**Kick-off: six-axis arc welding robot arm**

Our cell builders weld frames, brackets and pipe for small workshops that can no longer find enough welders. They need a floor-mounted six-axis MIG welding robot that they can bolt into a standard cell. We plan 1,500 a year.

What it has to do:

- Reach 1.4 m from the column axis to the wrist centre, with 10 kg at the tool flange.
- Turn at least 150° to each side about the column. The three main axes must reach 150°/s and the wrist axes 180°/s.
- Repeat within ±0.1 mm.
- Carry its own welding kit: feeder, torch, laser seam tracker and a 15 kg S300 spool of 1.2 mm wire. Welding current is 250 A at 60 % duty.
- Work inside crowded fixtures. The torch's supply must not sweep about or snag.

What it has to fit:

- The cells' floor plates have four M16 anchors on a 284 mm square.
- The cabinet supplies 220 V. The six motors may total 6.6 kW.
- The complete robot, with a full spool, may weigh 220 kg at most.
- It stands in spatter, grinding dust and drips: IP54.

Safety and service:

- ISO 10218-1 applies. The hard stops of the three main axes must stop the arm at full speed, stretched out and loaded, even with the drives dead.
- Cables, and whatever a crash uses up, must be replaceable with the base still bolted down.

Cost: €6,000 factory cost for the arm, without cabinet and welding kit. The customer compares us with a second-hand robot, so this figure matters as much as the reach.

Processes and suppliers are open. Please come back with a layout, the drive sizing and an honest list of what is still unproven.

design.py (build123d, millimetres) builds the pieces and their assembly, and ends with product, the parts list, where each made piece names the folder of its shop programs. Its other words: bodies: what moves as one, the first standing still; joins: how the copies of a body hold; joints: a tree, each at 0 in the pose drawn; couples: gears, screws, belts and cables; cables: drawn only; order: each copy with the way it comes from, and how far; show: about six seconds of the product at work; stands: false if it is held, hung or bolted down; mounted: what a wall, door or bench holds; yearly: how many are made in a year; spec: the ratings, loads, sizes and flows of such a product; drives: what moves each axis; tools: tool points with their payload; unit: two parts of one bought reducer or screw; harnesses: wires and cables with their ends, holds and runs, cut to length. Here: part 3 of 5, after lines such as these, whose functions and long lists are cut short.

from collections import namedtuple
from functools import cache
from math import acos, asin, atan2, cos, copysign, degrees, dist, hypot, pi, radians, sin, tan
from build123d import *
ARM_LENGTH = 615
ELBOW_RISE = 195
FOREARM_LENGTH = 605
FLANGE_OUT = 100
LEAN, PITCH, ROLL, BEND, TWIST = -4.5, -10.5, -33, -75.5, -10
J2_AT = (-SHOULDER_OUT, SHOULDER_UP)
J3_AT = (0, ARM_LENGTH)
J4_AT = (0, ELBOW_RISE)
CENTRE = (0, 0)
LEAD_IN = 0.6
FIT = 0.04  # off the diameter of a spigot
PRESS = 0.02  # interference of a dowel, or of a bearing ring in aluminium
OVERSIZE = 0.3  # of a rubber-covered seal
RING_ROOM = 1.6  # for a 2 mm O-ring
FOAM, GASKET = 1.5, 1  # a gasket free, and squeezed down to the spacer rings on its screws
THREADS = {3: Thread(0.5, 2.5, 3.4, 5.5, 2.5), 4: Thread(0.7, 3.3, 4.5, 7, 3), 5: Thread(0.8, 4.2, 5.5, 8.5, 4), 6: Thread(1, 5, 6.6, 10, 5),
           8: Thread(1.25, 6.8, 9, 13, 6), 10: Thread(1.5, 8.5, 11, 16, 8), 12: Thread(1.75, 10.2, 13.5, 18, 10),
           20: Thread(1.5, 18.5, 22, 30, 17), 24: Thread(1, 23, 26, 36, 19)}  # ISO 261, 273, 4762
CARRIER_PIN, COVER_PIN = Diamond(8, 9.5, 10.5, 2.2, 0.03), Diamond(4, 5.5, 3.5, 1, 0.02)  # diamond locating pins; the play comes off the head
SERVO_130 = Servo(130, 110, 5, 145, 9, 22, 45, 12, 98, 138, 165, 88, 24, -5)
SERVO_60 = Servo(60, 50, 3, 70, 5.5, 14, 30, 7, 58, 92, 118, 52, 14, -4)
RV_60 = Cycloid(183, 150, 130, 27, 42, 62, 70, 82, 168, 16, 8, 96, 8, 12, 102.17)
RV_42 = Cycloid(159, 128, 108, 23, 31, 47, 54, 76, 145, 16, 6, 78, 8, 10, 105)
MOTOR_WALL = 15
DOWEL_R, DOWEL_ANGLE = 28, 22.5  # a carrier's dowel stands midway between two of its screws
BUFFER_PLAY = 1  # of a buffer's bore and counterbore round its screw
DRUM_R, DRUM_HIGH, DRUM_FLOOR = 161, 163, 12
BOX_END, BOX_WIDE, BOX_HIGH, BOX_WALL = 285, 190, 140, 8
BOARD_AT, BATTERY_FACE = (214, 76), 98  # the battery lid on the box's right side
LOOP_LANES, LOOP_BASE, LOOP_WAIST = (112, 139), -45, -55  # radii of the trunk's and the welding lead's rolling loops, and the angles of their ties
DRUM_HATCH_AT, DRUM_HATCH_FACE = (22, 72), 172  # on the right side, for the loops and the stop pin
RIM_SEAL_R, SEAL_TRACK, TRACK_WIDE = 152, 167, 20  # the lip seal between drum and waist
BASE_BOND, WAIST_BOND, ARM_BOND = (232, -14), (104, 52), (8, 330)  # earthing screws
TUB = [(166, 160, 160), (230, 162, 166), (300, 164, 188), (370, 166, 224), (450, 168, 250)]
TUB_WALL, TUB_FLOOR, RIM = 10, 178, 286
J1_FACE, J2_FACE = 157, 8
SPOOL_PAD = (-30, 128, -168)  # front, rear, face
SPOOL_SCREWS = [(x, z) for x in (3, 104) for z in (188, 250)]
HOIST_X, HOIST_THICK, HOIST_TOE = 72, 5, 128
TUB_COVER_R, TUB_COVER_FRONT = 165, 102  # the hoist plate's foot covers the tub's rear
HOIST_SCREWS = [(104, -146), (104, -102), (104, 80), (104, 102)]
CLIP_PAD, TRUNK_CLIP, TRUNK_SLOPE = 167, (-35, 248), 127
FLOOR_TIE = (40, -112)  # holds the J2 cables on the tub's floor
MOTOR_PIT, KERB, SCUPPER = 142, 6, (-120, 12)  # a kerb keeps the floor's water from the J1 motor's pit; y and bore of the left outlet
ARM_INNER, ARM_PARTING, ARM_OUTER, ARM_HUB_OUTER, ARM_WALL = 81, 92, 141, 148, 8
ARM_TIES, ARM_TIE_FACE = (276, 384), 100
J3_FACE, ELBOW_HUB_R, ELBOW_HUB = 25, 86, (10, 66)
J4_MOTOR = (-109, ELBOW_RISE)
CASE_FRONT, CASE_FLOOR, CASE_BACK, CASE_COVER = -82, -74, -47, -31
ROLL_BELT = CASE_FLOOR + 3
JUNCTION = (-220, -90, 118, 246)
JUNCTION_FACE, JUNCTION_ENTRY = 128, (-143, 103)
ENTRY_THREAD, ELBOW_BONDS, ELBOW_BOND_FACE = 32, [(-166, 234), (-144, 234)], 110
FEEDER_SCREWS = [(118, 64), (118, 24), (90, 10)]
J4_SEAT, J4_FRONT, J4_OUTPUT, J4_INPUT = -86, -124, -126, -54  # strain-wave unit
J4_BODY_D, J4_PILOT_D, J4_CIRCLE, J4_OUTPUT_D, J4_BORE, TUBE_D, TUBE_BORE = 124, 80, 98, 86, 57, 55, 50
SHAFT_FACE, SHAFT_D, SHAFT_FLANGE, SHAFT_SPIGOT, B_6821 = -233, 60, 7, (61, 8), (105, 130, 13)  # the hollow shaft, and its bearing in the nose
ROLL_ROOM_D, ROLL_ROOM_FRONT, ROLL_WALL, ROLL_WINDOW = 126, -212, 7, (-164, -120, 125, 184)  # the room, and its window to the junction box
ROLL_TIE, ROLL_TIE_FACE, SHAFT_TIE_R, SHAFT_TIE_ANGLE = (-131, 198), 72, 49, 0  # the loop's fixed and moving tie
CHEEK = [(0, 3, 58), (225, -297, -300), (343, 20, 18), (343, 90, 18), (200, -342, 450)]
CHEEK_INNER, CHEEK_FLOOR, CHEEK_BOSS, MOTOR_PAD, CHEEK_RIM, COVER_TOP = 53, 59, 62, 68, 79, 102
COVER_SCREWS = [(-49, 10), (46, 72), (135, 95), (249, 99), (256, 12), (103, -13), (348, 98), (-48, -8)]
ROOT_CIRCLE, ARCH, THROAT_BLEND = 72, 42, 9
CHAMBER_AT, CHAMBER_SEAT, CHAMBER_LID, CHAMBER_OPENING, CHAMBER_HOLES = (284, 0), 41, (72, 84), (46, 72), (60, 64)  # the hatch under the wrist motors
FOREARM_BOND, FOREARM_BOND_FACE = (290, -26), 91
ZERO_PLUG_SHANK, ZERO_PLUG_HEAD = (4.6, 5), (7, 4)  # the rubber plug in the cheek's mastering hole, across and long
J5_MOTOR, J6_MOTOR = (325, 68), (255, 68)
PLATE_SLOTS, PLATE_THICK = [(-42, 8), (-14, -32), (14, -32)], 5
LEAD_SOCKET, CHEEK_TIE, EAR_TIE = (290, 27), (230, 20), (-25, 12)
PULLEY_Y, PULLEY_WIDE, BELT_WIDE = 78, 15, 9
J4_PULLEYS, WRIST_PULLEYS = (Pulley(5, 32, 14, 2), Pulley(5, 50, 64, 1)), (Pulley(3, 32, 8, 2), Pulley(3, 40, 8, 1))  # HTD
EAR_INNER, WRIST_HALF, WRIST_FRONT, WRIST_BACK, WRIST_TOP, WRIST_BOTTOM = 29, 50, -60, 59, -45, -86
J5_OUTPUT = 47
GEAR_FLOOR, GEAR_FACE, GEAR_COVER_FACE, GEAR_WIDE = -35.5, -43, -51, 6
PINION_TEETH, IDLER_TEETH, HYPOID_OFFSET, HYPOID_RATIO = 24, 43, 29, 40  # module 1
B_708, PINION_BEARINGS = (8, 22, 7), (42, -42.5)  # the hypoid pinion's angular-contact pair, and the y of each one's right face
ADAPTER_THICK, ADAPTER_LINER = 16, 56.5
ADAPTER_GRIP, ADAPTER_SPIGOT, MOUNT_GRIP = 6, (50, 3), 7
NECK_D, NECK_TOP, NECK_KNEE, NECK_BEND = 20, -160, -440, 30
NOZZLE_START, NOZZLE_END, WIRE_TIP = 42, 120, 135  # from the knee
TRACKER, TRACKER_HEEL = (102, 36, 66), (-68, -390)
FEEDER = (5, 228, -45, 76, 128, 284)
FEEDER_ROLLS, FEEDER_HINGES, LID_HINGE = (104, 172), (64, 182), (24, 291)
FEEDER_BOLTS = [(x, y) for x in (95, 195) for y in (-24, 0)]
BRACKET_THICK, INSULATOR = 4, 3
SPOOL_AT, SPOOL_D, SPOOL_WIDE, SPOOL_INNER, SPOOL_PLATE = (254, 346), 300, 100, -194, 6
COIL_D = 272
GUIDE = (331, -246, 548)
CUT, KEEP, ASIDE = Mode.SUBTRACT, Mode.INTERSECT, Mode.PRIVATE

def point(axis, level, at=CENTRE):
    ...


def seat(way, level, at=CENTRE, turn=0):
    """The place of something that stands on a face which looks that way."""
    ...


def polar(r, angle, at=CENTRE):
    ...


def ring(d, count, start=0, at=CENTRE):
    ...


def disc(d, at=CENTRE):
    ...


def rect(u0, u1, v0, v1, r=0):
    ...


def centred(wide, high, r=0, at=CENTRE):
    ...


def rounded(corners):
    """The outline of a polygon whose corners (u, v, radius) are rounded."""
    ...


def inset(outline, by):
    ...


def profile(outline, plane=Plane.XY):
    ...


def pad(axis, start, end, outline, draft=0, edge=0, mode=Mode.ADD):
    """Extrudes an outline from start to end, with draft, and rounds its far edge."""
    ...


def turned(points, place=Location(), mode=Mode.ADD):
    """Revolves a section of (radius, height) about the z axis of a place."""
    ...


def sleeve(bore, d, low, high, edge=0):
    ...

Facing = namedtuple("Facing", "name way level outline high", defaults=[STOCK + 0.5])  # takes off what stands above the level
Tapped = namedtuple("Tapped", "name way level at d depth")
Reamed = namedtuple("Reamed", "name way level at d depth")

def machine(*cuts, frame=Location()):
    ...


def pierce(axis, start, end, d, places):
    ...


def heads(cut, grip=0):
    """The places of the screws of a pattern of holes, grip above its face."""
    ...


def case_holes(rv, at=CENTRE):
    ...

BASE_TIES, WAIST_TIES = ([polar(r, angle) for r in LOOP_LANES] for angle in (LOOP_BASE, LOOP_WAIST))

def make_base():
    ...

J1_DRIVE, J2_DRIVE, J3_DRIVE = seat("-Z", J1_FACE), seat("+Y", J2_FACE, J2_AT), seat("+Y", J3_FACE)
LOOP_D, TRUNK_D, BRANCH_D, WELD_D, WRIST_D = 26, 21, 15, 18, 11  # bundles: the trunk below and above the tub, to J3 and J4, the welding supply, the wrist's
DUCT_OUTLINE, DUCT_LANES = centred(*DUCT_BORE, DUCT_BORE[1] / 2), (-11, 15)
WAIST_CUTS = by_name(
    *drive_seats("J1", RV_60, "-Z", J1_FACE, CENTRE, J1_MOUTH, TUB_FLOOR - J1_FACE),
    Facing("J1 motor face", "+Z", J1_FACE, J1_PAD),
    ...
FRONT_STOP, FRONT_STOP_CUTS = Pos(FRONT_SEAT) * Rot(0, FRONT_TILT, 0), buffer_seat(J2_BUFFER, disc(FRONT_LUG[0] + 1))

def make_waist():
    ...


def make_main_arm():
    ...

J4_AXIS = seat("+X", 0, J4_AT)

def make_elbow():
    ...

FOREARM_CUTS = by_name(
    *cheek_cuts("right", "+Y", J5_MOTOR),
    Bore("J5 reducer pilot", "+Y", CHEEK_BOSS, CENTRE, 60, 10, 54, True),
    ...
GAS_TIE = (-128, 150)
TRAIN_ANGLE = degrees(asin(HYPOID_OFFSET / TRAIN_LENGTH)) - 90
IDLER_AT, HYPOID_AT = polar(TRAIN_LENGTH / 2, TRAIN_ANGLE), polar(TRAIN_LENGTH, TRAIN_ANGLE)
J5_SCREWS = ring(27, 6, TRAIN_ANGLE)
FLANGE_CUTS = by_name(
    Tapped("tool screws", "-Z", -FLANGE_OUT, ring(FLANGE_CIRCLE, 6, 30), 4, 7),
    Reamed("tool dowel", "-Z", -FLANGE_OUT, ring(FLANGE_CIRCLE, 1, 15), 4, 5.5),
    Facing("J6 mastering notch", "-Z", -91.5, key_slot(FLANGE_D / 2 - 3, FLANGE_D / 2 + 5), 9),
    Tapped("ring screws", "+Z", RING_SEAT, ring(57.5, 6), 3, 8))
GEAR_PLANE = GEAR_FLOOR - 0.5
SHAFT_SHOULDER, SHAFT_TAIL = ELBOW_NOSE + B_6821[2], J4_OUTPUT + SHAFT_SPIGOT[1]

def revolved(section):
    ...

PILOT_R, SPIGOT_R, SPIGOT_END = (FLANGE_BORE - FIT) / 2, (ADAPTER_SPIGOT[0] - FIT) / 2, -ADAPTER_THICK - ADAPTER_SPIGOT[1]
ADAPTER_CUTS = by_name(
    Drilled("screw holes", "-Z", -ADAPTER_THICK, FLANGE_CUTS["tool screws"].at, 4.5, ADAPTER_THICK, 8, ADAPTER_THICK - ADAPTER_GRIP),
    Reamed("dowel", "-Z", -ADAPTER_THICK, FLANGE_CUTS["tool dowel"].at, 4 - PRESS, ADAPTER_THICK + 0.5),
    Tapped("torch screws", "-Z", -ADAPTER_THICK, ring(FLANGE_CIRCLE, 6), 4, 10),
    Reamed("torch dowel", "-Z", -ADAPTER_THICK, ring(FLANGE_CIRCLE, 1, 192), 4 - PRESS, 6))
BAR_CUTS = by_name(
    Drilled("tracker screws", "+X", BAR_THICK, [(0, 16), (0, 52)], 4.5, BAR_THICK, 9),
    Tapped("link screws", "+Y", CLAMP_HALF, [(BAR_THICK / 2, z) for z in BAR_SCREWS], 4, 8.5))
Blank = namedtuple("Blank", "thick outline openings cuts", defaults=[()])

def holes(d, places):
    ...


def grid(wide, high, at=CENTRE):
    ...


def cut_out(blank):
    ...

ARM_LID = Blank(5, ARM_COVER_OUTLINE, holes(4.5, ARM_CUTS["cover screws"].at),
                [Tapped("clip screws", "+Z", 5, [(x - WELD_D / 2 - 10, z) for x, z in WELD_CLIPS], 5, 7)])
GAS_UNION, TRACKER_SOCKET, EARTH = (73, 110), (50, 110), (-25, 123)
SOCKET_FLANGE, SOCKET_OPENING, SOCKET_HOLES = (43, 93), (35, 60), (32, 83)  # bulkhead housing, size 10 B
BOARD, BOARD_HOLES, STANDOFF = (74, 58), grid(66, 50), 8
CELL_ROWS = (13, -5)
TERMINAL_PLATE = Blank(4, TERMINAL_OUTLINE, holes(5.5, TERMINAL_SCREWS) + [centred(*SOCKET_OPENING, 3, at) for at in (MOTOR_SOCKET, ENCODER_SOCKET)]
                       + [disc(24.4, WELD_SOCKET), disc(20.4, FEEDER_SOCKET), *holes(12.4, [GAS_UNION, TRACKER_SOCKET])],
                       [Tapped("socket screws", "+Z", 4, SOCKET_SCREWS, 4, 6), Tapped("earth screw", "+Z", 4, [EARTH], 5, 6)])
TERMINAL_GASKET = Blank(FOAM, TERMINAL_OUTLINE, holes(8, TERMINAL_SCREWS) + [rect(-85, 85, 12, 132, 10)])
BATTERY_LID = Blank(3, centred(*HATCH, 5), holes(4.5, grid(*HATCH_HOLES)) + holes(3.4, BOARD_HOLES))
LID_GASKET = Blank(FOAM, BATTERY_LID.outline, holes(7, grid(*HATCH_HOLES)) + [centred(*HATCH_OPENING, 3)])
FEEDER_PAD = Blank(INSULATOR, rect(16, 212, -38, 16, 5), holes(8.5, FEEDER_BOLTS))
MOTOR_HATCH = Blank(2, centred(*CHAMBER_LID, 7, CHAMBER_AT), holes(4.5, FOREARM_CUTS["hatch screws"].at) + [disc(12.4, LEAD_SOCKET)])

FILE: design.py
def make_terminal_gasket():
    return cut_out(TERMINAL_GASKET)


def make_battery_lid():
    return cut_out(BATTERY_LID)


def make_lid_gasket():
    return cut_out(LID_GASKET)


def make_feeder_insulator():
    return cut_out(FEEDER_PAD)


def make_cover_gasket():
    with BuildPart() as gasket:
        with BuildSketch():
            add(profile(CHEEK))
            add(profile(inset(CHEEK, 7)), mode=CUT)
            with Locations(*COVER_SCREWS):
                Circle(7)
                Circle(3.5, mode=CUT)
            add(profile(inset(CHEEK, 1.5)), mode=KEEP)
        extrude(amount=FOAM, dir=(0, 0, 1))
    return gasket.part


def make_battery_board():
    return cut_out(Blank(1.6, centred(*BOARD, 2), holes(3.2, BOARD_HOLES) + holes(2.6, [(side * 23.3, y - side * 6) for y in CELL_ROWS for side in (1, -1)])))


def bend(axis, start, end, centre, angle, radius, thick):
    """Adds a right-angle bend about centre, from that angle on."""
    corner = polar((radius + thick) * 2, angle + 45, centre)
    (u0, u1), (v0, v1) = sorted((centre[0], corner[0])), sorted((centre[1], corner[1]))
    tube = pad(axis, start, end, disc(2 * (radius + thick), centre), mode=ASIDE) - pad(axis, start, end, disc(2 * radius, centre), mode=ASIDE)
    add(tube & pad(axis, start, end, rect(u0, u1, v0, v1), mode=ASIDE))


# The hoist plate bridges the J1 motor, in the waist's frame. Its eyes take the two rear legs of a sling; the third leg goes round the shoulder.
HOIST_SOLE, HOIST_BEND, HOIST_FEET = RIM + 2, 6, ((-162, -86), (68, 114))
HOIST_KNEE = HOIST_SOLE + HOIST_THICK + HOIST_BEND
HOIST_ARCH = [(-86, 347, 40), (68, 347, 40)]
HOIST_SHOULDER = 343  # on the right, under the main arm at the end of the rear buffer's stroke
HOIST_BACK = [(114, HOIST_SHOULDER, 14), (78, HOIST_SHOULDER, 8), (74, 418, 14), (-122, 418, 14), (-126, 346, 16), (-162, 328, 8)]
HOIST_EYES = [disc(32, (-90, 390)), disc(20, (91, 326))]
HOIST_SIGN = rect(-45, 65, 357, 407, 4)  # between the eyes, clear of the shackles
TUB_COVER = [(HOIST_TOE - 16, HOIST_FEET[0][0] + 16, 16), (0, 0, TUB_COVER_R), (HOIST_TOE - 10, HOIST_FEET[1][1] - 6, 6)]

def make_hoist_plate():
    (a, b), (c, d) = HOIST_FEET
    heel = HOIST_X + HOIST_THICK + HOIST_BEND
    with BuildPart() as plate:
        pad("X", HOIST_X, HOIST_X + HOIST_THICK,
            rounded([(a, HOIST_KNEE, 0), (b, HOIST_KNEE, 0), *HOIST_ARCH, (c, HOIST_KNEE, 0), (d, HOIST_KNEE, 0), *HOIST_BACK]))
        for left, right in HOIST_FEET:
            bend("Y", left, right, (heel, HOIST_KNEE), 180, HOIST_BEND, HOIST_THICK)
        pad("Z", HOIST_SOLE, HOIST_SOLE + HOIST_THICK, [(heel, a, 0), *TUB_COVER, (heel, d, 0)])
        pad("Z", HOIST_SOLE, HOIST_SOLE + HOIST_THICK, rect(0, TUB_COVER_FRONT, b, c, 6), mode=CUT)
        for eye in HOIST_EYES:
            pad("X", HOIST_X, HOIST_X + HOIST_THICK, eye, mode=CUT)
        pierce("Z", HOIST_SOLE, HOIST_KNEE, 9, HOIST_SCREWS)
    return plate.part


def make_lifting_sign():
    """Printed with the folded pose and the sling's three legs; in the waist's frame."""
    with BuildPart() as sign:
        pad("X", HOIST_X + HOIST_THICK, HOIST_X + HOIST_THICK + 1, HOIST_SIGN)
    return sign.part


# The spool bracket, in the waist's frame; its top folds outward over the spool.
SPOOL_BEND, SPOOL_HEAD = 8, (272, 362)
SPOOL_FACE = SPOOL_PAD[2] - SPOOL_PLATE
SPOOL_KNEE = GUIDE[2] - SPOOL_PLATE - SPOOL_BEND
SPOOL_ARM = [(SPOOL_HEAD[0], 450, 60), (124, 272, 50), (-14, 272, 6), (-26, 260, 6), (-26, 180, 6), (-14, 168, 6), (150, 168, 60), (SPOOL_HEAD[1], 372, 90)]
SPOOL_BEAK = [(SPOOL_HEAD[0], -205, 20), (GUIDE[0] - 22, -280, 22), (SPOOL_HEAD[1], -280, 26)]
HUB_SCREWS = ring(64, 3, 90, SPOOL_AT)


def make_spool_bracket():
    left, right = SPOOL_HEAD
    with BuildPart() as bracket:
        pad("Y", SPOOL_PAD[2], SPOOL_FACE, rounded([(left, SPOOL_KNEE, 0), *SPOOL_ARM, (right, SPOOL_KNEE, 0)]))
        bend("X", left, right, (SPOOL_FACE - SPOOL_BEND, SPOOL_KNEE), 0, SPOOL_BEND, SPOOL_PLATE)
        pad("Z", GUIDE[2] - SPOOL_PLATE, GUIDE[2], rounded([(left, SPOOL_FACE - SPOOL_BEND, 0), *SPOOL_BEAK, (right, SPOOL_FACE - SPOOL_BEND, 0)]))
        pierce("Y", SPOOL_PAD[2], SPOOL_FACE, 9, SPOOL_SCREWS)
        pierce("Y", SPOOL_PAD[2], SPOOL_FACE, 6.6, HUB_SCREWS)
        pierce("Z", SPOOL_KNEE, GUIDE[2], 12.4, [GUIDE[:2]])
    return bracket.part


# The feeder bracket, in the elbow's frame: a gusset, a tray and a slotted skirt.
TRAY_TOP, TRAY_ENDS, TRAY_BEND, SKIRT = FEEDER[4] - INSULATOR, (14, 214), 5, 88
TRAY_KNEE = TRAY_TOP - BRACKET_THICK - TRAY_BEND
GUSSET = [(TRAY_ENDS[0], 92, 4), (76, 92, 10), (76, -4, 8), (132, -4, 20), (240, 66, 12), (240, 104, 6), (TRAY_ENDS[1], 104, 4)]
SKIRT_SLOTS = [centred(22, 6, 3, (x, 100)) for x in (40, 100, 160)] + holes(6, [(x, 100) for x in (70, 130, 190)])
GUSSET_CLIP = (205, 60)


def make_feeder_bracket():
    front, rear = TRAY_ENDS
    near, far = FEEDER[2] + BRACKET_THICK + TRAY_BEND, J3_FACE - BRACKET_THICK - TRAY_BEND
    with BuildPart() as bracket:
        pad("Y", J3_FACE, J3_FACE - BRACKET_THICK, rounded([(front, TRAY_KNEE, 0), *GUSSET, (rear, TRAY_KNEE, 0)]))
        bend("X", front, rear, (far, TRAY_KNEE), 0, TRAY_BEND, BRACKET_THICK)
        pad("Z", TRAY_TOP, TRAY_TOP - BRACKET_THICK, rect(front, rear, near, far))
        bend("X", front, rear, (near, TRAY_KNEE), 90, TRAY_BEND, BRACKET_THICK)
        pad("Y", FEEDER[2], FEEDER[2] + BRACKET_THICK, rounded([(front, TRAY_KNEE, 0), (front, SKIRT, 4), (rear, SKIRT, 4), (rear, TRAY_KNEE, 0)]))
        for slot in SKIRT_SLOTS:
            pad("Y", FEEDER[2], near, slot, mode=CUT)
        pierce("Z", TRAY_KNEE, TRAY_TOP, 8.5, FEEDER_BOLTS)
        pierce("Y", far, J3_FACE, 9, FEEDER_SCREWS)
        pierce("Y", far, J3_FACE, 5.5, [GUSSET_CLIP])
    return bracket.part


# ======== Bought drives
def key(shaft, low, high, mode=Mode.ADD, play=0):
    wide = {22: 6, 14: 5, 8: 2}[shaft] - FIT * (mode != CUT)  # DIN 6885
    pad("Z", low, high, rect(0, shaft / 2 + 0.4 * wide + play, -wide / 2, wide / 2), mode=mode)


def servo_body(s, low, high, slim=0):
    """A length of a motor's square body, fluted at the corners for its screws."""
    pad("Z", low, high, centred(s.frame - slim, s.frame - slim, s.frame / 12))
    add([Rot(0, 0, 45 + 90 * k) * pad("Z", low, high, rect(s.circle / 2 - s.hole, s.circle, -s.hole * 1.9, s.hole * 1.9, s.hole * 1.2), mode=ASIDE)
         for k in range(4)], mode=CUT)


def servo_stator(s):
    """A motor hangs below z = 0 with its shaft up."""
    with BuildPart() as stator:
        servo_body(s, -s.stator, -s.flange)
        ribs = [pad("Z", -s.stator + s.flange, -s.flange * 1.5, rect(s.frame * 0.485, s.frame, s.frame * (v - 0.025), s.frame * (v + 0.025)), mode=ASIDE)
                for v in (-0.2, -0.1, 0.1, 0.2)]
        add([Rot(0, 0, 90 * k) * rib for rib in ribs for k in range(4)], mode=CUT)
        add(pad("Z", -s.flange, 0, centred(s.frame, s.frame), mode=ASIDE) & pad("Z", -s.flange, 0, disc(s.circle + 2.2 * s.hole), mode=ASIDE))
        turned(sleeve(0, s.pilot - FIT, -1, s.spigot, 0.5))
        pierce("Z", -s.flange, 0, s.hole, ring(s.circle, 4, 45))
        pierce("Z", -s.stator, s.spigot, s.shaft + 0.06, [CENTRE])
        pierce("Z", -s.stator + s.flange, -s.flange, s.frame * 0.55 + 1, [CENTRE])
    return stator.part


def servo_rotor(s):
    with BuildPart() as rotor:
        turned(sleeve(0, s.shaft, -s.brake - 5, s.reach, 0.5))
        pad("Z", -s.stator + s.flange + 0.1, -s.flange - 0.1, disc(s.frame * 0.55))  # magnets
        pad("Z", -s.stator - 8, -s.stator - 4, disc(s.frame * 0.6))  # brake disc
        pad("Z", -s.brake - 4, -s.brake - 3, disc(s.cap * 0.5))  # code disc
        if s.shaft > 8:
            key(s.shaft, s.reach - s.shaft - 2, s.reach - 2)
        else:
            pad("Z", 8, s.reach, rect(3.5, 5, -4, 4), mode=CUT)
        if s is SERVO_130:
            machine(SHAFT_END)
    return rotor.part


def socket_at(s, k):
    """The mouth of a motor's power (0) or encoder (1) socket; both open toward +x."""
    return Vector(s.mouth, s.frame / 2 + s.box / 2 - 1, -s.stator - (s.brake - s.stator) * (0.24, 0.78)[k])


def servo_brake(s):
    with BuildPart() as brake:
        servo_body(s, -s.brake, -s.stator, s.frame * 0.06)
        pad("Z", -s.brake, -s.stator, rect(s.mouth - s.frame / 4, s.mouth, s.frame * 0.25, s.frame / 2 + s.box - 1, s.box / 6))
        for at in ring(s.frame * 0.94, 4, 45) if s is SERVO_130 else ():  # tie bolts
            pad("Z", -s.brake, -s.brake - 5, disc(9, at), edge=1)
        pierce("Z", -s.brake, -s.stator, s.shaft + 2, [CENTRE])
        pierce("Z", -s.stator - 8.3, -s.stator - 3.7, s.frame * 0.6 + 2, [CENTRE])
    return brake.part


def servo_encoder(s):
    with BuildPart() as encoder:
        pad("Z", -s.brake, -s.length, disc(s.cap) if s is SERVO_130 else centred(s.cap, s.cap, s.cap / 2.4), 2, s.cap / 18)
        for at in ring(s.cap + 4, 4, 45) if s is SERVO_130 else ():  # the cap's ears and screws
            pad("Z", -s.brake, -s.brake - 6, disc(s.cap / 7, at))
            pad("Z", -s.brake - 6, -s.brake - 8.5, disc(s.cap / 15, at), edge=0.5)
        if s is SERVO_60:  # its screws are sunk in the cap
            pierce("Z", -s.length, -s.length + 2, 5, ring(s.cap - 12, 4, 45))
        pad("Z", -s.brake, -s.length + 3, disc(s.cap - 8), mode=CUT)
    return encoder.part


SHAFT_END = Tapped("shaft end", "+Z", SERVO_130.reach, [CENTRE], 6, 16)


def cycloid_case(rv):
    r, groove = rv.body / 2 - FIT / 2, rv.body / 2 + 3.2
    with BuildPart() as case:
        turned([(48, rv.nose), (r - 1, rv.nose), (r, rv.nose + 1), (r, rv.seat + RING_ROOM), (groove, rv.seat + RING_ROOM), (groove, rv.seat),
                (rv.flange / 2, rv.seat), (rv.flange / 2, rv.back - 1), (rv.flange / 2 - 1, rv.back),
                (r, rv.back), (r, rv.tail), (rv.carrier / 2 + 0.03, rv.tail), (rv.carrier / 2 + 0.03, rv.back), (rv.carrier / 2 + 4, rv.back),
                (rv.carrier / 2 + 4, rv.nose + 6), (48, rv.nose + 6)])
        pierce("Z", rv.seat, rv.back, THREADS[rv.case_screw].clear, case_holes(rv))
    return case.part


CARRIER_DOWEL = polar(DOWEL_R, -DOWEL_ANGLE)


def carrier_holes(rv):
    return Tapped("output", "+Z", rv.output, ring(rv.out_circle, rv.out_count), rv.out_screw, 20)


def cycloid_carrier(rv):
    r = rv.carrier / 2 - FIT / 2
    with BuildPart() as carrier:
        turned([(18.5, MOTOR_WALL + 2), (47.95, MOTOR_WALL + 2), (47.95, rv.nose + 6.05), (r + 3.9, rv.nose + 6.05), (r + 3.9, rv.back - 0.05), (r, rv.back - 0.05),
                (r, rv.output - 0.8), (r - 0.8, rv.output),
                (r - 3, rv.output), (r - 3, rv.output - RING_ROOM), (r - 6, rv.output - RING_ROOM), (r - 6, rv.output), (18.5, rv.output)])
        machine(carrier_holes(rv), Reamed("dowel", "+Z", rv.output, [CARRIER_DOWEL], CARRIER_PIN.d - PRESS, 10))
        pierce("Z", MOTOR_WALL, MOTOR_WALL + 6, 20, ring(66, 3))  # crankshaft ends
    return carrier.part


def make_input_gear():
    with BuildPart() as gear_:
        turned([(11, 5.5), (17, 5.5), (17.5, 6), (17.5, 50), (16, 54), (9, 54), (9, 72), (5.5, 72), (5.5, 57), (3.3, 57), (3.3, SERVO_130.reach),
                (11, SERVO_130.reach)])
        key(22, 5, SERVO_130.reach, CUT, 0.2)
    return gear_.part


J4_OUTPUT_HOLES = Tapped("output", "-Z", J4_OUTPUT, ring(ROOT_CIRCLE, 12, 15), 5, 10.5)
J4_CASE_HOLES = Tapped("case", "+Z", J4_SEAT, ring(J4_CIRCLE, 8), 6, 11.5)
J4_FLAT = Facing("flat", "+X", 31.5, rect(-14, 14, J4_INPUT - 13, J4_INPUT + 1), 1)
J5_OUTPUT_HOLES = Tapped("output", "-Y", J5_OUTPUT, J5_SCREWS, 5, 9)


def make_j4_circular_spline():
    r, pilot, mouth = J4_BODY_D / 2, (J4_PILOT_D - FIT) / 2, J4_OUTPUT_D / 2 + 0.05
    with BuildPart() as case:
        turned([(mouth, J4_FRONT), (r - 0.5, J4_FRONT), (r, J4_FRONT + 0.5), (r, J4_SEAT - 1), (r - 1, J4_SEAT), (pilot, J4_SEAT), (pilot, CASE_FLOOR - 1),
                (pilot - 1, CASE_FLOOR), (35.05, CASE_FLOOR), (35.05, J4_SEAT - 15), (57, J4_SEAT - 15), (57, J4_FRONT + 4), (mouth, J4_FRONT + 4)])
        machine(J4_CASE_HOLES)
    return case.part


def make_j4_flexspline():
    r, recess = J4_OUTPUT_D / 2, SHAFT_SPIGOT[0] / 2
    with BuildPart() as output:
        turned([(recess, J4_OUTPUT), (r, J4_OUTPUT), (r, J4_FRONT + 4.05), (56.9, J4_FRONT + 4.05), (56.9, J4_SEAT - 15.05), (50, J4_SEAT - 15.05),
                (50, J4_OUTPUT + 14), (J4_BORE / 2, J4_OUTPUT + 14), (J4_BORE / 2, SHAFT_TAIL + 0.5), (recess, SHAFT_TAIL + 0.5)])
        machine(J4_OUTPUT_HOLES)
    return output.part


def make_j4_wave_generator():
    """With the hollow input shaft, which runs in the unit's own bearings."""
    front, shaft = J4_OUTPUT + 14.1, J4_PULLEYS[1].bore / 2
    with BuildPart() as generator:
        turned([(J4_BORE / 2, front), (49.9, front), (49.9, J4_SEAT - 15.1), (35, J4_SEAT - 15.1), (35, ROLL_BELT), (shaft, ROLL_BELT), (shaft, J4_INPUT - 0.5),
                (shaft - 0.5, J4_INPUT), (J4_BORE / 2, J4_INPUT)])
        machine(J4_FLAT)
    return generator.part


J5_AXIS = seat("+Y", 0)


def make_j5_circular_spline():
    with BuildPart() as case:
        turned([(20.05, 54), (29.5, 54), (30 - FIT / 2, 54.5), (30 - FIT / 2, CHEEK_BOSS), (39.5, CHEEK_BOSS), (39.5, 70), (31, 70), (31, 77), (4.05, 77),
                (4.05, 73), (25, 73), (25, 58), (20.05, 58)], J5_AXIS)
        pierce("Y", CHEEK_BOSS, 70, 4.5, FOREARM_CUTS["J5 case screws"].at)
    return case.part


def make_j5_flexspline():
    with BuildPart() as output:
        turned([(0, J5_OUTPUT), (19.5, J5_OUTPUT), (20 - FIT / 2, J5_OUTPUT + 0.5), (20 - FIT / 2, 58.05), (24.9, 58.05), (24.9, 72.95), (21, 72.95), (21, 63),
                (0, 63)], J5_AXIS)
        machine(J5_OUTPUT_HOLES)
    return output.part


def make_j5_wave_generator():
    with BuildPart() as generator:
        turned([(0, 63.1), (20.9, 63.1), (20.9, 72.9), (4, 72.9), (4, PULLEY_Y + PULLEY_WIDE), (0, PULLEY_Y + PULLEY_WIDE)], J5_AXIS)
        pad("Y", PULLEY_Y + 2, 100, rect(3.5, 5, -4, 4), mode=CUT)
    return generator.part


def make_hypoid_ring():
    top = HYPOID_AT[1] - 6.3
    with BuildPart() as wheel:
        turned([(25.02, -78), (36.5, -78), (36.5, -77), (39, -77), (39, top), (32, top), (32, -73), (25.02, -73)])
        pierce("Z", -78, -73, 3.4, FLANGE_CUTS["ring screws"].at)
        with PolarLocations(35.5, HYPOID_RATIO), Locations(Pos(0, 0, top) * Rot(0, 0, 35)):
            Box(11, 2.2, 4, mode=CUT)
    return wheel.part


def make_hypoid_pinion():
    """z is the wrist's -y."""
    with BuildPart() as pinion:
        crests = [p for z in (14, 18, 22) for p in ((3.8, z), (6, z + 1.2), (6, z + 2.2), (3.8, z + 3.4))]
        journal, right, left = (B_708[0] - FIT / 2) / 2, -PINION_BEARINGS[0], B_708[2] - PINION_BEARINGS[1] - 0.3
        turned([(0, right), (3.6, right), (journal, right + 0.4), (journal, right + B_708[2]), (5.5, right + B_708[2]), (5.5, -28), (3.8, -28), *crests, (3.8, 28),
                (5.5, 28), (5.5, -GEAR_PLANE), (journal, -GEAR_PLANE), (journal, left - 0.4), (3.6, left), (0, left)])
        key(B_708[0], -GEAR_PLANE, -GEAR_PLANE + GEAR_WIDE - 0.5)
    return pinion.part


def pulley_r(p):
    return p.pitch * p.teeth / 2 / pi - 0.12 * p.pitch


def set_screw_hole(p):
    return Tapped("set screw", "+X", pulley_r(p), [(0, PULLEY_WIDE / 2)], 4, pulley_r(p) - p.bore / 2)


def pulley(p):
    r = pulley_r(p)
    with BuildPart() as wheel:
        pad("Z", 2, PULLEY_WIDE, disc(2 * r))
        pierce("Z", 2, PULLEY_WIDE, 0.6 * p.pitch, ring(2 * r - 0.2 * p.pitch, p.teeth))
        for z in (0, PULLEY_WIDE - 2)[:p.flanges]:  # a belt slides on over its driven pulley
            pad("Z", z, z + 2, disc(2 * r + 6))
        pierce("Z", 0, PULLEY_WIDE, p.bore, [CENTRE])
        pierce("X", 0, r + 1, 4, set_screw_hole(p).at)
        if p.bore == 14:
            key(14, 0, PULLEY_WIDE, CUT, 0.1)
    return wheel.part


def belt(pulleys, motor, driven=CENTRE):
    """Drawn without its teeth"""
    outline = [(*motor, pulley_r(pulleys[0]) + 0.02), (*driven, pulley_r(pulleys[1]) + 0.02)]
    low = (PULLEY_WIDE - BELT_WIDE) / 2
    with BuildPart() as band:
        pad("Z", low, low + BELT_WIDE, inset(outline, -0.4 * pulleys[0].pitch))
        pad("Z", low, low + BELT_WIDE, outline, mode=CUT)
    return band.part


# ======== Bought welding equipment
FEEDER_HOLES = Tapped("feet", "-Z", FEEDER[4], FEEDER_BOLTS, 6, 9)
FEEDER_PORTS = [Tapped("outlet", "-X", FEEDER[0], [J4_AT], 12, 26), Tapped("inlet", "+X", FEEDER[1], [J4_AT], 12, 12)]
KNOB_HOLES = Tapped("knobs", "+Z", ELBOW_RISE + 42, [(FEEDER_ROLLS[0] - 32, -2), (FEEDER_ROLLS[1] + 32, -2)], 6, 12)


def make_feeder_case():
    front, rear, left, right, bottom, top = FEEDER
    wall = [(left, bottom, 2), (right, bottom, 4), (right, top - 22, 8), (right - 22, top, 8), (18, top, 0), (18, top - 22, 0), (-24, top - 22, 6),
            (left + 3, top - 56, 8), (left + 3, bottom + 11, 0), (left, bottom + 11, 0)]
    with BuildPart() as case:
        pad("X", front, rear, rounded(wall))
        pad("Y", left - 1, 18, rect(front + 26, rear - 6, bottom + 11, top + 1), mode=CUT)
        pad("X", front + 30, rear - 8, rect(22, right - 4, bottom + 12, top - 26, 4), mode=CUT)  # motor room
        for z in range(bottom + 30, top - 50, 12):  # vents
            pad("Y", right - 5, right + 1, centred(90, 4, 2, (120, z)), mode=CUT)
        for x in FEEDER_HINGES:
            for end in (x - 15, x + 7):
                pad("X", end, end + 8, [(*LID_HINGE, 5), (LID_HINGE[0] + 8, top, 4)])
            pad("X", x - 8, x + 8, disc(4, LID_HINGE))
        pad("X", rear - 12, rear, disc(24, J4_AT))
        pierce("X", front, rear, 12, [J4_AT])
        machine(FEEDER_HOLES)
    return case.part


def make_feeder_drive():
    """The cast plate with two driven rolls, two pressure rolls on their levers, and the wire guides."""
    with BuildPart() as drive:
        pad("Y", 18, 8, rect(50, 216, 141, 240, 10))
        for x, out in zip(FEEDER_ROLLS, (-1, 1)):
            for z in (ELBOW_RISE - 20.5, ELBOW_RISE + 20.5):
                turned([(0, -8), (21, -8), (21, -4), (20, -4), (20, -0.6), (19.4, 0), (20, 0.6), (20, 6), (11, 6), (10, 15), (5, 15), (5, 20), (0, 20)],
                       seat("-Y", 0, (x, z)))
            pad("Y", -8, -14, [(x, ELBOW_RISE + 22, 16), (x + out * 32, ELBOW_RISE + 36, 7)], edge=1.5)
            pad("Y", 8, -9, centred(12, 12, 1, (x + out * 32, ELBOW_RISE + 36)))
        pad("Y", 8, -12, centred(22, 30, 4, (sum(FEEDER_ROLLS) / 2, ELBOW_RISE)), edge=2)
        pad("Y", 8, -10, disc(30, (sum(FEEDER_ROLLS) / 2, 158)), edge=2)
        for start, end in ((FEEDER[0] + 26, 78), (198, FEEDER[1] - 12)):
            pad("X", start, end, rect(-13, 10, 160, 212, 4))
        pierce("X", 0, 240, 2, [J4_AT])
        machine(KNOB_HOLES)
    return drive.part


def make_feeder_knob():
    with BuildPart() as knob:
        turned([(0, -10), (3, -10), (3, 0), (5, 0), (5, 6), (11, 6), (12, 36), (10, 40), (0, 40)])
        pierce("Z", 14, 41, 4, ring(26, 8))
    return knob.part


def make_feeder_lid():
    """Drawn open; its origin is on the hinge."""
    ends = (FEEDER[0] + 22, FEEDER[1])
    with BuildPart() as lid:
        pad("X", *ends, rounded([(0, 7, 0), (2, 7, 0), (2, 52, 12), (-20, 71, 12), (-150, 71, 0), (-150, 69, 0), (-20.7, 69, 10), (0, 51.1, 10)]))
        for x in FEEDER_HINGES:
            pad("X", x - 6.9, x + 6.9, [(0, 0, 5), (2, 14, 2)])
            pad("X", x - 15, x + 15, rect(2, 4, 8, 24))
            pad("X", x - 8, x + 8, disc(4.06), mode=CUT)
            for rivet in (x - 10, x + 10):
                pad("Y", 0, -1.5, disc(7, (rivet, 18)))
        pad("Z", 60, 80, LID_WINDOW, mode=CUT)
        turned([(0, 60), (4, 60), (4, 71), (9, 71), (9, 74), (6, 75), (8, 86), (0, 86)], Pos(128, -138))  # latch
    return lid.part


LID_WINDOW = rect(56, 200, -124, -40, 8)


def make_lid_window():
    with BuildPart() as window:
        pad("Z", 69, 71, LID_WINDOW)
    return window.part


def make_hose_coupling():
    """Quick coupling of the wire hose, with a bulkhead thread M12."""
    with BuildPart() as coupling:
        turned([(2, -18), (6, -18), (6, 0), (24, 0), (24, 5), (11, 8), (11, 22), (9, 24), (9, 34), (2, 34)])
    return coupling.part


def make_feeder_inlet():
    return revolved([(2, -12), (6, -12), (6, 0), (15, 0), (15, 20), (11, 22), (11, 42), (13, 43), (13, 62), (10, 64), (10, 122), (8, 126), (2, 126)])


def make_torch_plug():
    return revolved([(2, -26), (6, -26), (6, 0), (15, 0), (15, 6), (12, 8), (12, 16), (2, 16)])


def make_outlet_boot():
    """Covers the live power pin, and is stretched over its 30 mm collar"""
    return revolved([(14.2, 1), (17.5, 1), (17.5, 7), (14.5, 10), (14.5, 19), (13, 19), (13, 9), (14.2, 7)])


def make_feeder_terminal():
    """The shrouded socket of the welding lead; it, the drive plate and the outlet are insulated from the case"""
    return revolved([(0, 0), (17, 0), (17, 5), (14, 7), (12, 24), (0, 24)])


def make_torch_mount():
    """The collision sensor's housing, on the adapter."""
    screws, recess = ADAPTER_CUTS["torch screws"].at, ADAPTER_SPIGOT[0] / 2
    with BuildPart() as mount:
        turned([(14.5, SPIGOT_END - 0.5), (recess, SPIGOT_END - 0.5), (recess, -ADAPTER_THICK), (40, -ADAPTER_THICK), (40, -47), (3, -47), (3, -30), (14.5, -30)])
        for at in screws:
            pad("Z", -ADAPTER_THICK - MOUNT_GRIP, -48, [(*at, 4.2), (1.4 * at[0], 1.4 * at[1], 4.2)], mode=CUT)
        pierce("Z", 0, -30, 4.5, screws)
        pierce("Z", 0, -ADAPTER_THICK - 5, 4, ADAPTER_CUTS["torch dowel"].at)
        add([Rot(0, 0, 30 + 60 * k) * pad("X", 38, 41.5, disc(6, (0, -38)), edge=1, mode=ASIDE) for k in range(6)])  # heads of the housing's own screws
    return mount.part


def make_torch_ring():
    return revolved(sleeve(6, 83, -54, -47, 1))


def make_torch_boot():
    return revolved([(3, -54), (41, -54), (42, -62), (41, -76), (36, -92), (32, -104), (32, -116), (27, -122), (25, -150), (22, -153), (22, -170), (17, -180),
                     (NECK_D / 2, -182), (NECK_D / 2, NECK_TOP), (3, NECK_TOP)])


NOZZLE = Pos(0, 0, NECK_KNEE) * Rot(0, 180 - NECK_BEND, 0)


def make_torch_neck():
    with BuildPart() as neck_:
        with BuildLine():
            FilletPolyline((0, 0, NECK_TOP), (0, 0, NECK_KNEE), (NOZZLE * Pos(0, 0, NOZZLE_START)).position, radius=24)
        with BuildSketch(Plane.XY.offset(NECK_TOP)):
            Circle(NECK_D / 2)
            Circle(3, mode=CUT)
        sweep()
        turned(sleeve(NECK_D - 2, 26, 12, NOZZLE_START, 2), NOZZLE)
    return neck_.part


def make_tip_holder():
    with BuildPart() as holder:
        turned([(2.5, NOZZLE_START), (12, NOZZLE_START), (12, NOZZLE_START + 14), (9.5, NOZZLE_START + 14), (9.5, 70), (5, 74), (4, 110), (2, NOZZLE_END),
                (0.7, NOZZLE_END), (0.7, 84), (2.5, 81)])
        for way in "XY":  # the shielding gas leaves into the nozzle
            pierce(way, -6, 6, 2, [(0, 78)])
    return holder.part


def make_gas_nozzle():
    return revolved([(9.5, NOZZLE_START + 14), (12.5, NOZZLE_START + 14), (12.5, 100), (9.5, NOZZLE_END), (8, NOZZLE_END), (9.5, 100)])


TRACKER_HOLES = [Tapped("bar", "+X", 0, BAR_CUTS["tracker screws"].at, 4, 9)]
TRACKER_PLUG = Vector(-52, 0, TRACKER[2])


def make_seam_tracker():
    length, wide, high = TRACKER
    with BuildPart() as tracker:
        pad("Y", -wide / 2, wide / 2, rect(-length, 0, 0, high, 4))
        chamfer(tracker.edges().filter_by(Plane.XZ), 1.5)
        for side in (1, -1):
            pierce("Y", side * wide / 2, side * (wide / 2 - 1.5), 6, [c[:2] for c in rect(-length, 0, 0, high, 8)])
        machine(*TRACKER_HOLES)
    return tracker.part


def make_tracker_shield():
    """The window slide under the tracker, and the spatter guard."""
    with BuildPart() as shield:
        pad("Y", -17, 17, rounded([(-92, 0, 0), (-92, -4, 0), (-14, -10, 3), (-14, -112, 0), (-11, -112, 0), (-11, 0, 0)]))
        pierce("Z", 0, -12, 14, [(-74, 0), (-34, 0)])
    return shield.part


def make_tracker_port():
    return revolved([(0, 0), (7, 0), (7, 5), (5.5, 5), (5.5, 14), (6.5, 14), (6.5, 22), (0, 22)])


# The spool and its hub; z runs outward from the bracket.
SPOOL_SEAT = SPOOL_FACE - SPOOL_INNER
SPOOL_END = SPOOL_SEAT + SPOOL_WIDE
HUB_D, HUB_THREAD = 50, (SPOOL_SEAT + 94, SPOOL_SEAT + 118)  # for ISO 544 S300: bore 50.5 to 53, 100 to 103 wide
SPINDLE_HOLES = Tapped("bracket", "-Z", 0, ring(64, 3, 90), 6, 10)


def make_hub_spindle():
    with BuildPart() as spindle:
        turned([(0, 0), (42, 0), (42, 12), (10, 12), (10, 100), (16, 100), (16, 106), (0, 106)])
        pierce("Z", 0, 10, 6, SPINDLE_HOLES.at)
    return spindle.part


def make_hub_drum():
    with BuildPart() as drum:
        turned([(10.05, 12), (55, 12), (55, SPOOL_SEAT), (HUB_D / 2, SPOOL_SEAT), (HUB_D / 2, HUB_THREAD[0]), (24, HUB_THREAD[0]), (24, HUB_THREAD[1]),
                (17, HUB_THREAD[1]), (17, 100), (10.05, 100)])
        pad("Z", SPOOL_SEAT, SPOOL_SEAT + 8, disc(9, (44.5, 0)))  # driving pin, ISO 544
    return drum.part


def make_hub_nut():
    with BuildPart() as nut:
        turned([(24, SPOOL_END), (39, SPOOL_END), (39, SPOOL_END + 14), (35, SPOOL_END + 18), (24, SPOOL_END + 18)])
        pierce("Z", SPOOL_END + 4, SPOOL_END + 19, 28, ring(92, 6))
    return nut.part


def make_spool():
    r = SPOOL_D / 2
    with BuildPart() as spool:
        turned([(26, SPOOL_SEAT), (r, SPOOL_SEAT), (r, SPOOL_SEAT + 4), (98, SPOOL_SEAT + 4), (98, SPOOL_END - 6), (r, SPOOL_END - 6), (r, SPOOL_END),
                (r - 3, SPOOL_END), (r - 3, SPOOL_END - 3), (98, SPOOL_END - 3),
                (98, SPOOL_END), (94, SPOOL_END), (94, SPOOL_SEAT + 4), (30, SPOOL_SEAT + 4), (30, SPOOL_END), (26, SPOOL_END)])
        rib = pad("Z", SPOOL_END - 4, SPOOL_END - 0.5, rect(96, r - 2, -1, 1), mode=ASIDE)
        spoke = pad("Z", SPOOL_SEAT + 2, SPOOL_END - 14, rect(28, 96, -1.5, 1.5), mode=ASIDE)
        add([Rot(0, 0, 15 * k) * rib for k in range(24)] + [Rot(0, 0, 30 + 60 * k) * spoke for k in range(6)])
        pierce("Z", SPOOL_SEAT, SPOOL_SEAT + 5, 9.2, [(44.5, 0)])
    return spool.part


def make_wire_coil():
    return revolved(sleeve(196, COIL_D, SPOOL_SEAT + 4, SPOOL_END - 6))


# ======== Standard parts
def hex_socket(across_flats, top, depth):
    with BuildSketch(Plane.XY.offset(top)) as hexagon:
        RegularPolygon(across_flats / 2, 6, major_radius=False)
    extrude(hexagon.sketch, -depth, mode=CUT)


@cache
def screw(d, length, head="cap"):
    """ISO 4762 (cap), ISO 7380 (button), ISO 10642 (sunk) or ISO 4026 (set)."""
    r, thread = d / 2, THREADS[d]
    crown = {"cap": [(r, 0), (thread.head / 2, 0), (thread.head / 2, 0.9 * d), (thread.head * 0.45, d)],
             "button": [(r, 0), (0.95 * d, 0), (0.95 * d, 0.1 * d), (0.75 * d, 0.36 * d), (0.42 * d, 0.55 * d)],
             "sunk": [(r, -0.62 * d), (1.12 * d, 0)], "set": [(r, 0)]}[head]
    with BuildPart() as part:
        turned([(0, -length), (r - 0.45, -length), (r, 0.45 - length), *crown, (0, crown[-1][1])])
        hex_socket({"cap": thread.key, "set": r}.get(head, 0.6 * d), crown[-1][1], 0.45 * d)
    return part.part


@cache
def dowel(d, length):
    return revolved(sleeve(0, d, 0, length, 0.4))


@cache
def diamond_pin(p):
    """Its round shank is pressed in below z = 0, with x toward the pilot or dowel that centres the mating piece; the head's two lands only clock that piece."""
    r, flank = p.d / 2, tan(radians(30))
    tip = r * cos(asin(p.land / p.d)) + p.land / 2 / flank
    with BuildPart() as pin:
        turned(sleeve(0, p.d - p.play, -1, p.head, LEAD_IN))
        pad("Z", 0, p.head, [(tip * flank, 0, 0), (0, tip, 0), (-tip * flank, 0, 0), (0, -tip, 0)], mode=KEEP)
        turned([(0, -p.shank), (r - LEAD_IN, -p.shank), (r, LEAD_IN - p.shank), (r, 0), (0, 0)])
    return pin.part


@cache
def washer(bore, d, thick):
    return revolved(sleeve(bore, d, 0, thick))


@cache
def inner_ring(bore, d, wide):
    r = bore / 2 + 0.16 * (d - bore)
    return revolved([(bore / 2, 0), (r, 0), (r, 0.3 * wide), (r + 0.01 * d, 0.5 * wide), (r, 0.7 * wide), (r, wide), (bore / 2, wide)])


@cache
def outer_ring(bore, d, wide):
    r, land = bore / 2 + 0.16 * (d - bore) + 0.04, d / 2 - 0.16 * (d - bore)
    return revolved([(r, 0.3), (land, 0.3), (land, 0), (d / 2, 0), (d / 2, wide), (land, wide), (land, wide - 0.3), (r, wide - 0.3), (r, 0.7 * wide),
                     (r + 0.01 * d, 0.5 * wide), (r, 0.3 * wide)])


@cache
def lip_seal(bore, d, wide):
    lip, r = min((d - bore) / 6, 2), (d + OVERSIZE) / 2
    return revolved([(bore / 2 + 0.5, 0), (r, 0), (r, wide), (r - lip, wide), (r - lip, 1.5), (bore / 2 + lip, 1.5), (bore / 2 + lip, wide - 0.5),
                     (bore / 2, wide - 0.5), (bore / 2, wide - 1.5)])


@cache
def o_ring(bore, cord):
    with BuildPart() as part:
        Torus((bore + cord) / 2, cord / 2)
    return part.part


def cup_plug(d, high):
    r = d / 2
    return revolved([(0, 0), (r, 0), (r, high), (r - 1.4, high), (r - 1.4, 2), (0, 2)])


def make_mastering_plug():
    """Shuts the J5 mastering hole, which leads into the belt room; it is drawn out by its head for mastering"""
    (shank, long), (head, high) = ZERO_PLUG_SHANK, ZERO_PLUG_HEAD
    return revolved([(0, -long), (shank / 2 - LEAD_IN, -long), (shank / 2, 2 * LEAD_IN - long), (shank / 2, 0), (head / 2, 0), (head / 2, high), (0, high)])


def make_pinion_plug():
    """Pushes the sliding outer ring of the right pinion bearing, and so preloads the pair; it is set by torque and locked with thread locker."""
    with BuildPart() as plug:
        turned([(0, -6), (9, -6), (9, -8), (10.8, -8), (10.8, -5), (12, -5), (12, 0), (0, 0)])
        hex_socket(10, 0, 4)
    return plug.part


def stop_buffer(b):
    bore, well = (b.shoulder + BUFFER_PLAY) / 2, (b.head + BUFFER_PLAY) / 2
    return revolved([(bore, 0), (b.d / 2, 0), (b.d / 2, b.high - b.edge), (b.d / 2 - b.edge, b.high), (well, b.high), (well, b.grip), (bore, b.grip)])


def buffer_screw(b):
    r, top = b.thread / 2, b.grip + b.head_high
    with BuildPart() as part:
        turned([(0, -b.reach), (r, -b.reach), (r, 0), (b.shoulder / 2, 0), (b.shoulder / 2, b.grip), (b.head / 2, b.grip), (b.head / 2, top - LEAD_IN),
                (b.head / 2 - LEAD_IN, top), (0, top)])
        hex_socket(b.key, top, b.head_high / 2)
    return part.part


def make_rim_seal():
    """A lip profile as on slewing rings; its lip is drawn as it lies, bent 1 mm, on the waist's track."""
    r, high = RIM_SEAL_R, SEAL_TRACK - DRUM_HIGH
    return revolved([(r, 0), (r + 5.5, 0), (r + 5.5, 1.4), (r + 2.5, 1.4), (r + 6, high - 0.6), (r + 6, high), (r + 4.5, high), (r, 1.4)])


# The inserts of the three cable entries have a slit, tight hole for each sheath, and are bedded in sealant; the holes of a bundle are drawn as one
def make_entry_gland():
    """Its cap squeezes the insert, and its collar has a sealing ring."""
    r = ENTRY_THREAD / 2
    return revolved([(12, -12), (r, -12), (r, 0), (20, 0), (20, 4), (18.5, 4), (18.5, 11), (16.5, 13), (12.5, 13), (12.5, 11), (14, 11), (14, -3), (12, -3)])

def make_duct_grommet():
    with BuildPart() as block:
        pad("Z", -14, 0, DUCT_OUTLINE)
        pad("Z", 0, 2, inset(DUCT_OUTLINE, -2))
        for x, d in zip(DUCT_LANES, (LOOP_D, WELD_D)):
            pierce("Z", -14, 2, d, [(x, 0)])
    return block.part


def grommet(bore, hole, wall):
    return revolved([(bore / 2, -2), (hole / 2 + 2, -2), (hole / 2 + 2, 0), (hole / 2, 0), (hole / 2, wall), (hole / 2 + 1, wall), (hole / 2, wall + 2),
                     (bore / 2, wall + 2)])


def make_insulating_bush():
    """It reaches through the bracket into the insulating pad."""
    return revolved([(3.1, -6.8), (4.2, -6.8), (4.2, 0), (8, 0), (8, 2), (3.1, 2)])


TIE_HIGH = 8


def make_tie_mount():
    """A screw-down saddle; the cable lies along x."""
    with BuildPart() as mount:
        pad("Z", 0, TIE_HIGH, centred(24, 15, 3))
        pierce("Z", 0, 3, 4.5, [CENTRE])
        pierce("Z", 3, TIE_HIGH, 8.5, [CENTRE])
        pad("Y", -8, 8, rect(5, 10, 3.5, 5.5), mode=CUT)
    return mount.part


def p_clip(d):
    """DIN 3016, rubber lined; its screw is on the origin and the cable lies along x, beside it on -y."""
    centre = (-d / 2 - 10, d / 2 + 2.5)
    with BuildPart() as clip:
        pad("X", -7.5, 7.5, disc(d + 4.8, centre))
        pad("Z", 0, 2, rounded([(-6, centre[0], 0), (6, centre[0], 0), (6, 6, 5), (-6, 6, 5)]))
        pierce("X", -8, 8, d, [centre])
        pierce("Z", 0, 2, 5.5, [CENTRE])
    return clip.part


def make_panel_socket():
    with BuildPart() as socket:
        pad("Z", 0, 4, centred(*SOCKET_FLANGE, 4))
        pad("Z", -22, 28, inset(centred(*SOCKET_OPENING, 3), 0.5))
        for end in (1, -1):  # the two locking levers on their pegs
            pad("X", -28, 28, disc(6, (end * 16, 10)))
            pad("X", -27, 27, centred(3, 12, 1, (end * 52, 36)))
            for side in (1, -1):
                pad("X", side * 25, side * 28.5, [(end * 16, 10, 5), (end * 52, 36, 7)])
        pad("Z", 14, 28, centred(28, 53, 2), mode=CUT)
        pierce("Z", 6, 14, 2.5, [(4.4 * (v - 2.5), 6 * u) for u in range(-3, 4) for v in range(6)])
        pierce("Z", 0, 4, 4.5, grid(*SOCKET_HOLES))
    return socket.part


def round_socket(thread, d, high, bore, passage=0):
    return revolved([(passage / 2, -24), (thread / 2 - 1, -24), (thread / 2, -23), (thread / 2, 0), (d / 2, 0), (d / 2, 5), (d / 2 - 2, 6), (d / 2 - 2, high),
                     (bore / 2, high), (bore / 2, 2), (passage / 2, 2)])


def lock_nut(thread, across_flats, high=6):
    with BuildPart() as nut:
        with BuildSketch():
            RegularPolygon(across_flats / 2, 6, major_radius=False)
            Circle(thread / 2, mode=CUT)
        extrude(amount=high)
    return nut.part


# ======== Frames of the links, and places that several pieces share
ARM = Pos(point("Y", 0, J2_AT)) * Rot(0, LEAN, 0)
ELBOW = ARM * Pos(0, 0, ARM_LENGTH) * Rot(0, PITCH, 0)
FOREARM = ELBOW * Pos(-FOREARM_LENGTH, 0, ELBOW_RISE) * Rot(ROLL, 0, 0)
WRIST = FOREARM * Rot(0, 90 + BEND, 0)
FLANGE = WRIST * Rot(0, 0, TWIST)
TOOL = FLANGE * Pos(0, 0, -FLANGE_OUT)
SENSOR = TOOL * Pos(point("Y", 0, TRACKER_HEEL)) * Rot(0, -NECK_BEND, 0)

BIG_MOTORS = [J1_DRIVE, J2_DRIVE, ELBOW * J3_DRIVE * Rot(0, 0, 180)]
CARRIERS = [J1_DRIVE, ARM * seat("+Y", J2_FACE), ARM * seat("+Y", J3_FACE, J3_AT)]
REDUCERS = [RV_60, RV_60, RV_42]
J4 = ELBOW * J4_AXIS
SHAFT = J4 * Rot(0, 0, ROLL)
STOP_BLOCK = Rot(0, 0, -90)
J2_STOPS = [FRONT_STOP, *heads(WAIST_CUTS["buffer screw"])]
DRUM_DOOR = seat("+Y", DRUM_HATCH_FACE + GASKET, DRUM_HATCH_AT)
ENTRY = ELBOW * seat("-Z", JUNCTION[2], JUNCTION_ENTRY)
ROLL_MOTOR = ELBOW * seat("+X", CASE_FRONT, J4_MOTOR, 180)
WRIST_MOTORS = [FOREARM * seat("+Y", MOTOR_PAD, J5_MOTOR, -90), FOREARM * seat("-Y", -MOTOR_PAD, J6_MOTOR, -90)]
MOTOR_PULLEYS = [motor * Pos(0, 0, PULLEY_Y - MOTOR_PAD) for motor in WRIST_MOTORS]
INPUT = WRIST * seat("-Y", GEAR_PLANE, turn=TRAIN_ANGLE)
DRIVEN_PULLEYS = [FOREARM * seat("+Y", PULLEY_Y), INPUT * Pos(0, 0, PULLEY_Y + GEAR_PLANE)]
IDLER = WRIST * seat("-Y", GEAR_PLANE, IDLER_AT, TRAIN_ANGLE)
HYPOID = WRIST * seat("-Y", 0, HYPOID_AT, TRAIN_ANGLE + 180 / PINION_TEETH)
TRUNNION = WRIST * seat("-Y", -WRIST_HALF)
TERMINAL = seat("+X", BOX_END + GASKET)
PANEL = TERMINAL * Pos(0, 0, TERMINAL_PLATE.thick)
EARTH_SEAT = seat("-X", BOX_END + GASKET, EARTH)
CELL_LID = seat("+Y", BATTERY_FACE + GASKET, BOARD_AT)
CARD = seat("-Y", BATTERY_FACE + GASKET - STANDOFF, BOARD_AT)
HATCH_FACE = CHAMBER_SEAT - MOTOR_HATCH.thick
LEAD_SEAT = FOREARM * seat("-Z", HATCH_FACE, LEAD_SOCKET)
BONDS = [seat("+Z", DRUM_FLOOR, BASE_BOND, 180), seat("+Z", TUB_FLOOR + KERB, WAIST_BOND, 120), ARM * seat("+Y", ARM_TIE_FACE, ARM_BOND, 270),
         *[ELBOW * seat("+Y", ELBOW_BOND_FACE, at, 270) for at in ELBOW_BONDS], FOREARM * seat("-Z", FOREARM_BOND_FACE, FOREARM_BOND, 270)]
SPOOL = seat("-Y", SPOOL_FACE, SPOOL_AT)
LID = ELBOW * Pos(0, *LID_HINGE)
TIES = [*[place for low, high in zip(BASE_TIES, WAIST_TIES)
          for place in (seat("+Z", DRUM_FLOOR, low, LOOP_BASE - 90), seat("-Z", TUB[0][0], high, LOOP_WAIST + 90))],
        *[ARM * seat("+Y", ARM_TIE_FACE, (0, z), 90) for z in ARM_TIES], ELBOW * seat("+Y", JUNCTION_FACE + 10, GAS_TIE, 35),
        WRIST * seat("-Y", EAR_INNER, EAR_TIE, 245), FOREARM * seat("-Y", CHEEK_INNER, CHEEK_TIE, 170),
        ELBOW * seat("+Y", ROLL_TIE_FACE, ROLL_TIE, 270), SHAFT * seat("+Z", ROLL_ROOM_FRONT, polar(SHAFT_TIE_R, SHAFT_TIE_ANGLE), SHAFT_TIE_ANGLE + 90),
        seat("+Z", TUB_FLOOR + KERB, FLOOR_TIE, 195)]
WAIST_CLIP = seat("+Y", CLIP_PAD, TRUNK_CLIP, TRUNK_SLOPE + 180)
CLIPS = [*[ARM * seat("+Y", ARM_OUTER + 1 + ARM_LID.thick, at, 90) for at in ARM_LID.cuts[0].at], ELBOW * seat("+Y", J3_FACE, GUSSET_CLIP, 180),
         seat("+Y", CLIP_PAD + 2, TRUNK_CLIP, TRUNK_SLOPE)]
REDUCER_SCREWS = heads(WAIST_CUTS["J1 case screws"], RV_60.back - RV_60.seat) + heads(WAIST_CUTS["J2 case screws"], RV_60.back - RV_60.seat)
PLATE_SCREWS = heads(FOREARM_CUTS["right plate screws"], PLATE_THICK) + heads(FOREARM_CUTS["left plate screws"], PLATE_THICK)
ROLL_SCREWS = [ROLL_MOTOR * seat("-Z", -SERVO_60.flange, at) for at in ring(SERVO_60.circle, 4, 45)]
SQUEEZE = Pos(0, 0, (GASKET - FOAM) / 2)
B_6810, B_698, B_625, RA_7008 = (50, 65, 7), (8, 19, 6), (5, 16, 5), (70, 86, 8)


def up(z):
    return Pos(0, 0, z)


def set_screw_on(r):
    return seat("+X", r + 5, (0, PULLEY_WIDE / 2))


def each(piece, places, frame=Location()):
    return [frame * place * piece for place in places]


if __name__ == "__main__":
    assembly = Compound(children=[
        Location() * make_base(),  # Base-1
        Location() * make_waist(),  # Waist-1
        ARM * make_main_arm(),  # Main arm-1
        ELBOW * make_elbow(),  # Elbow-1
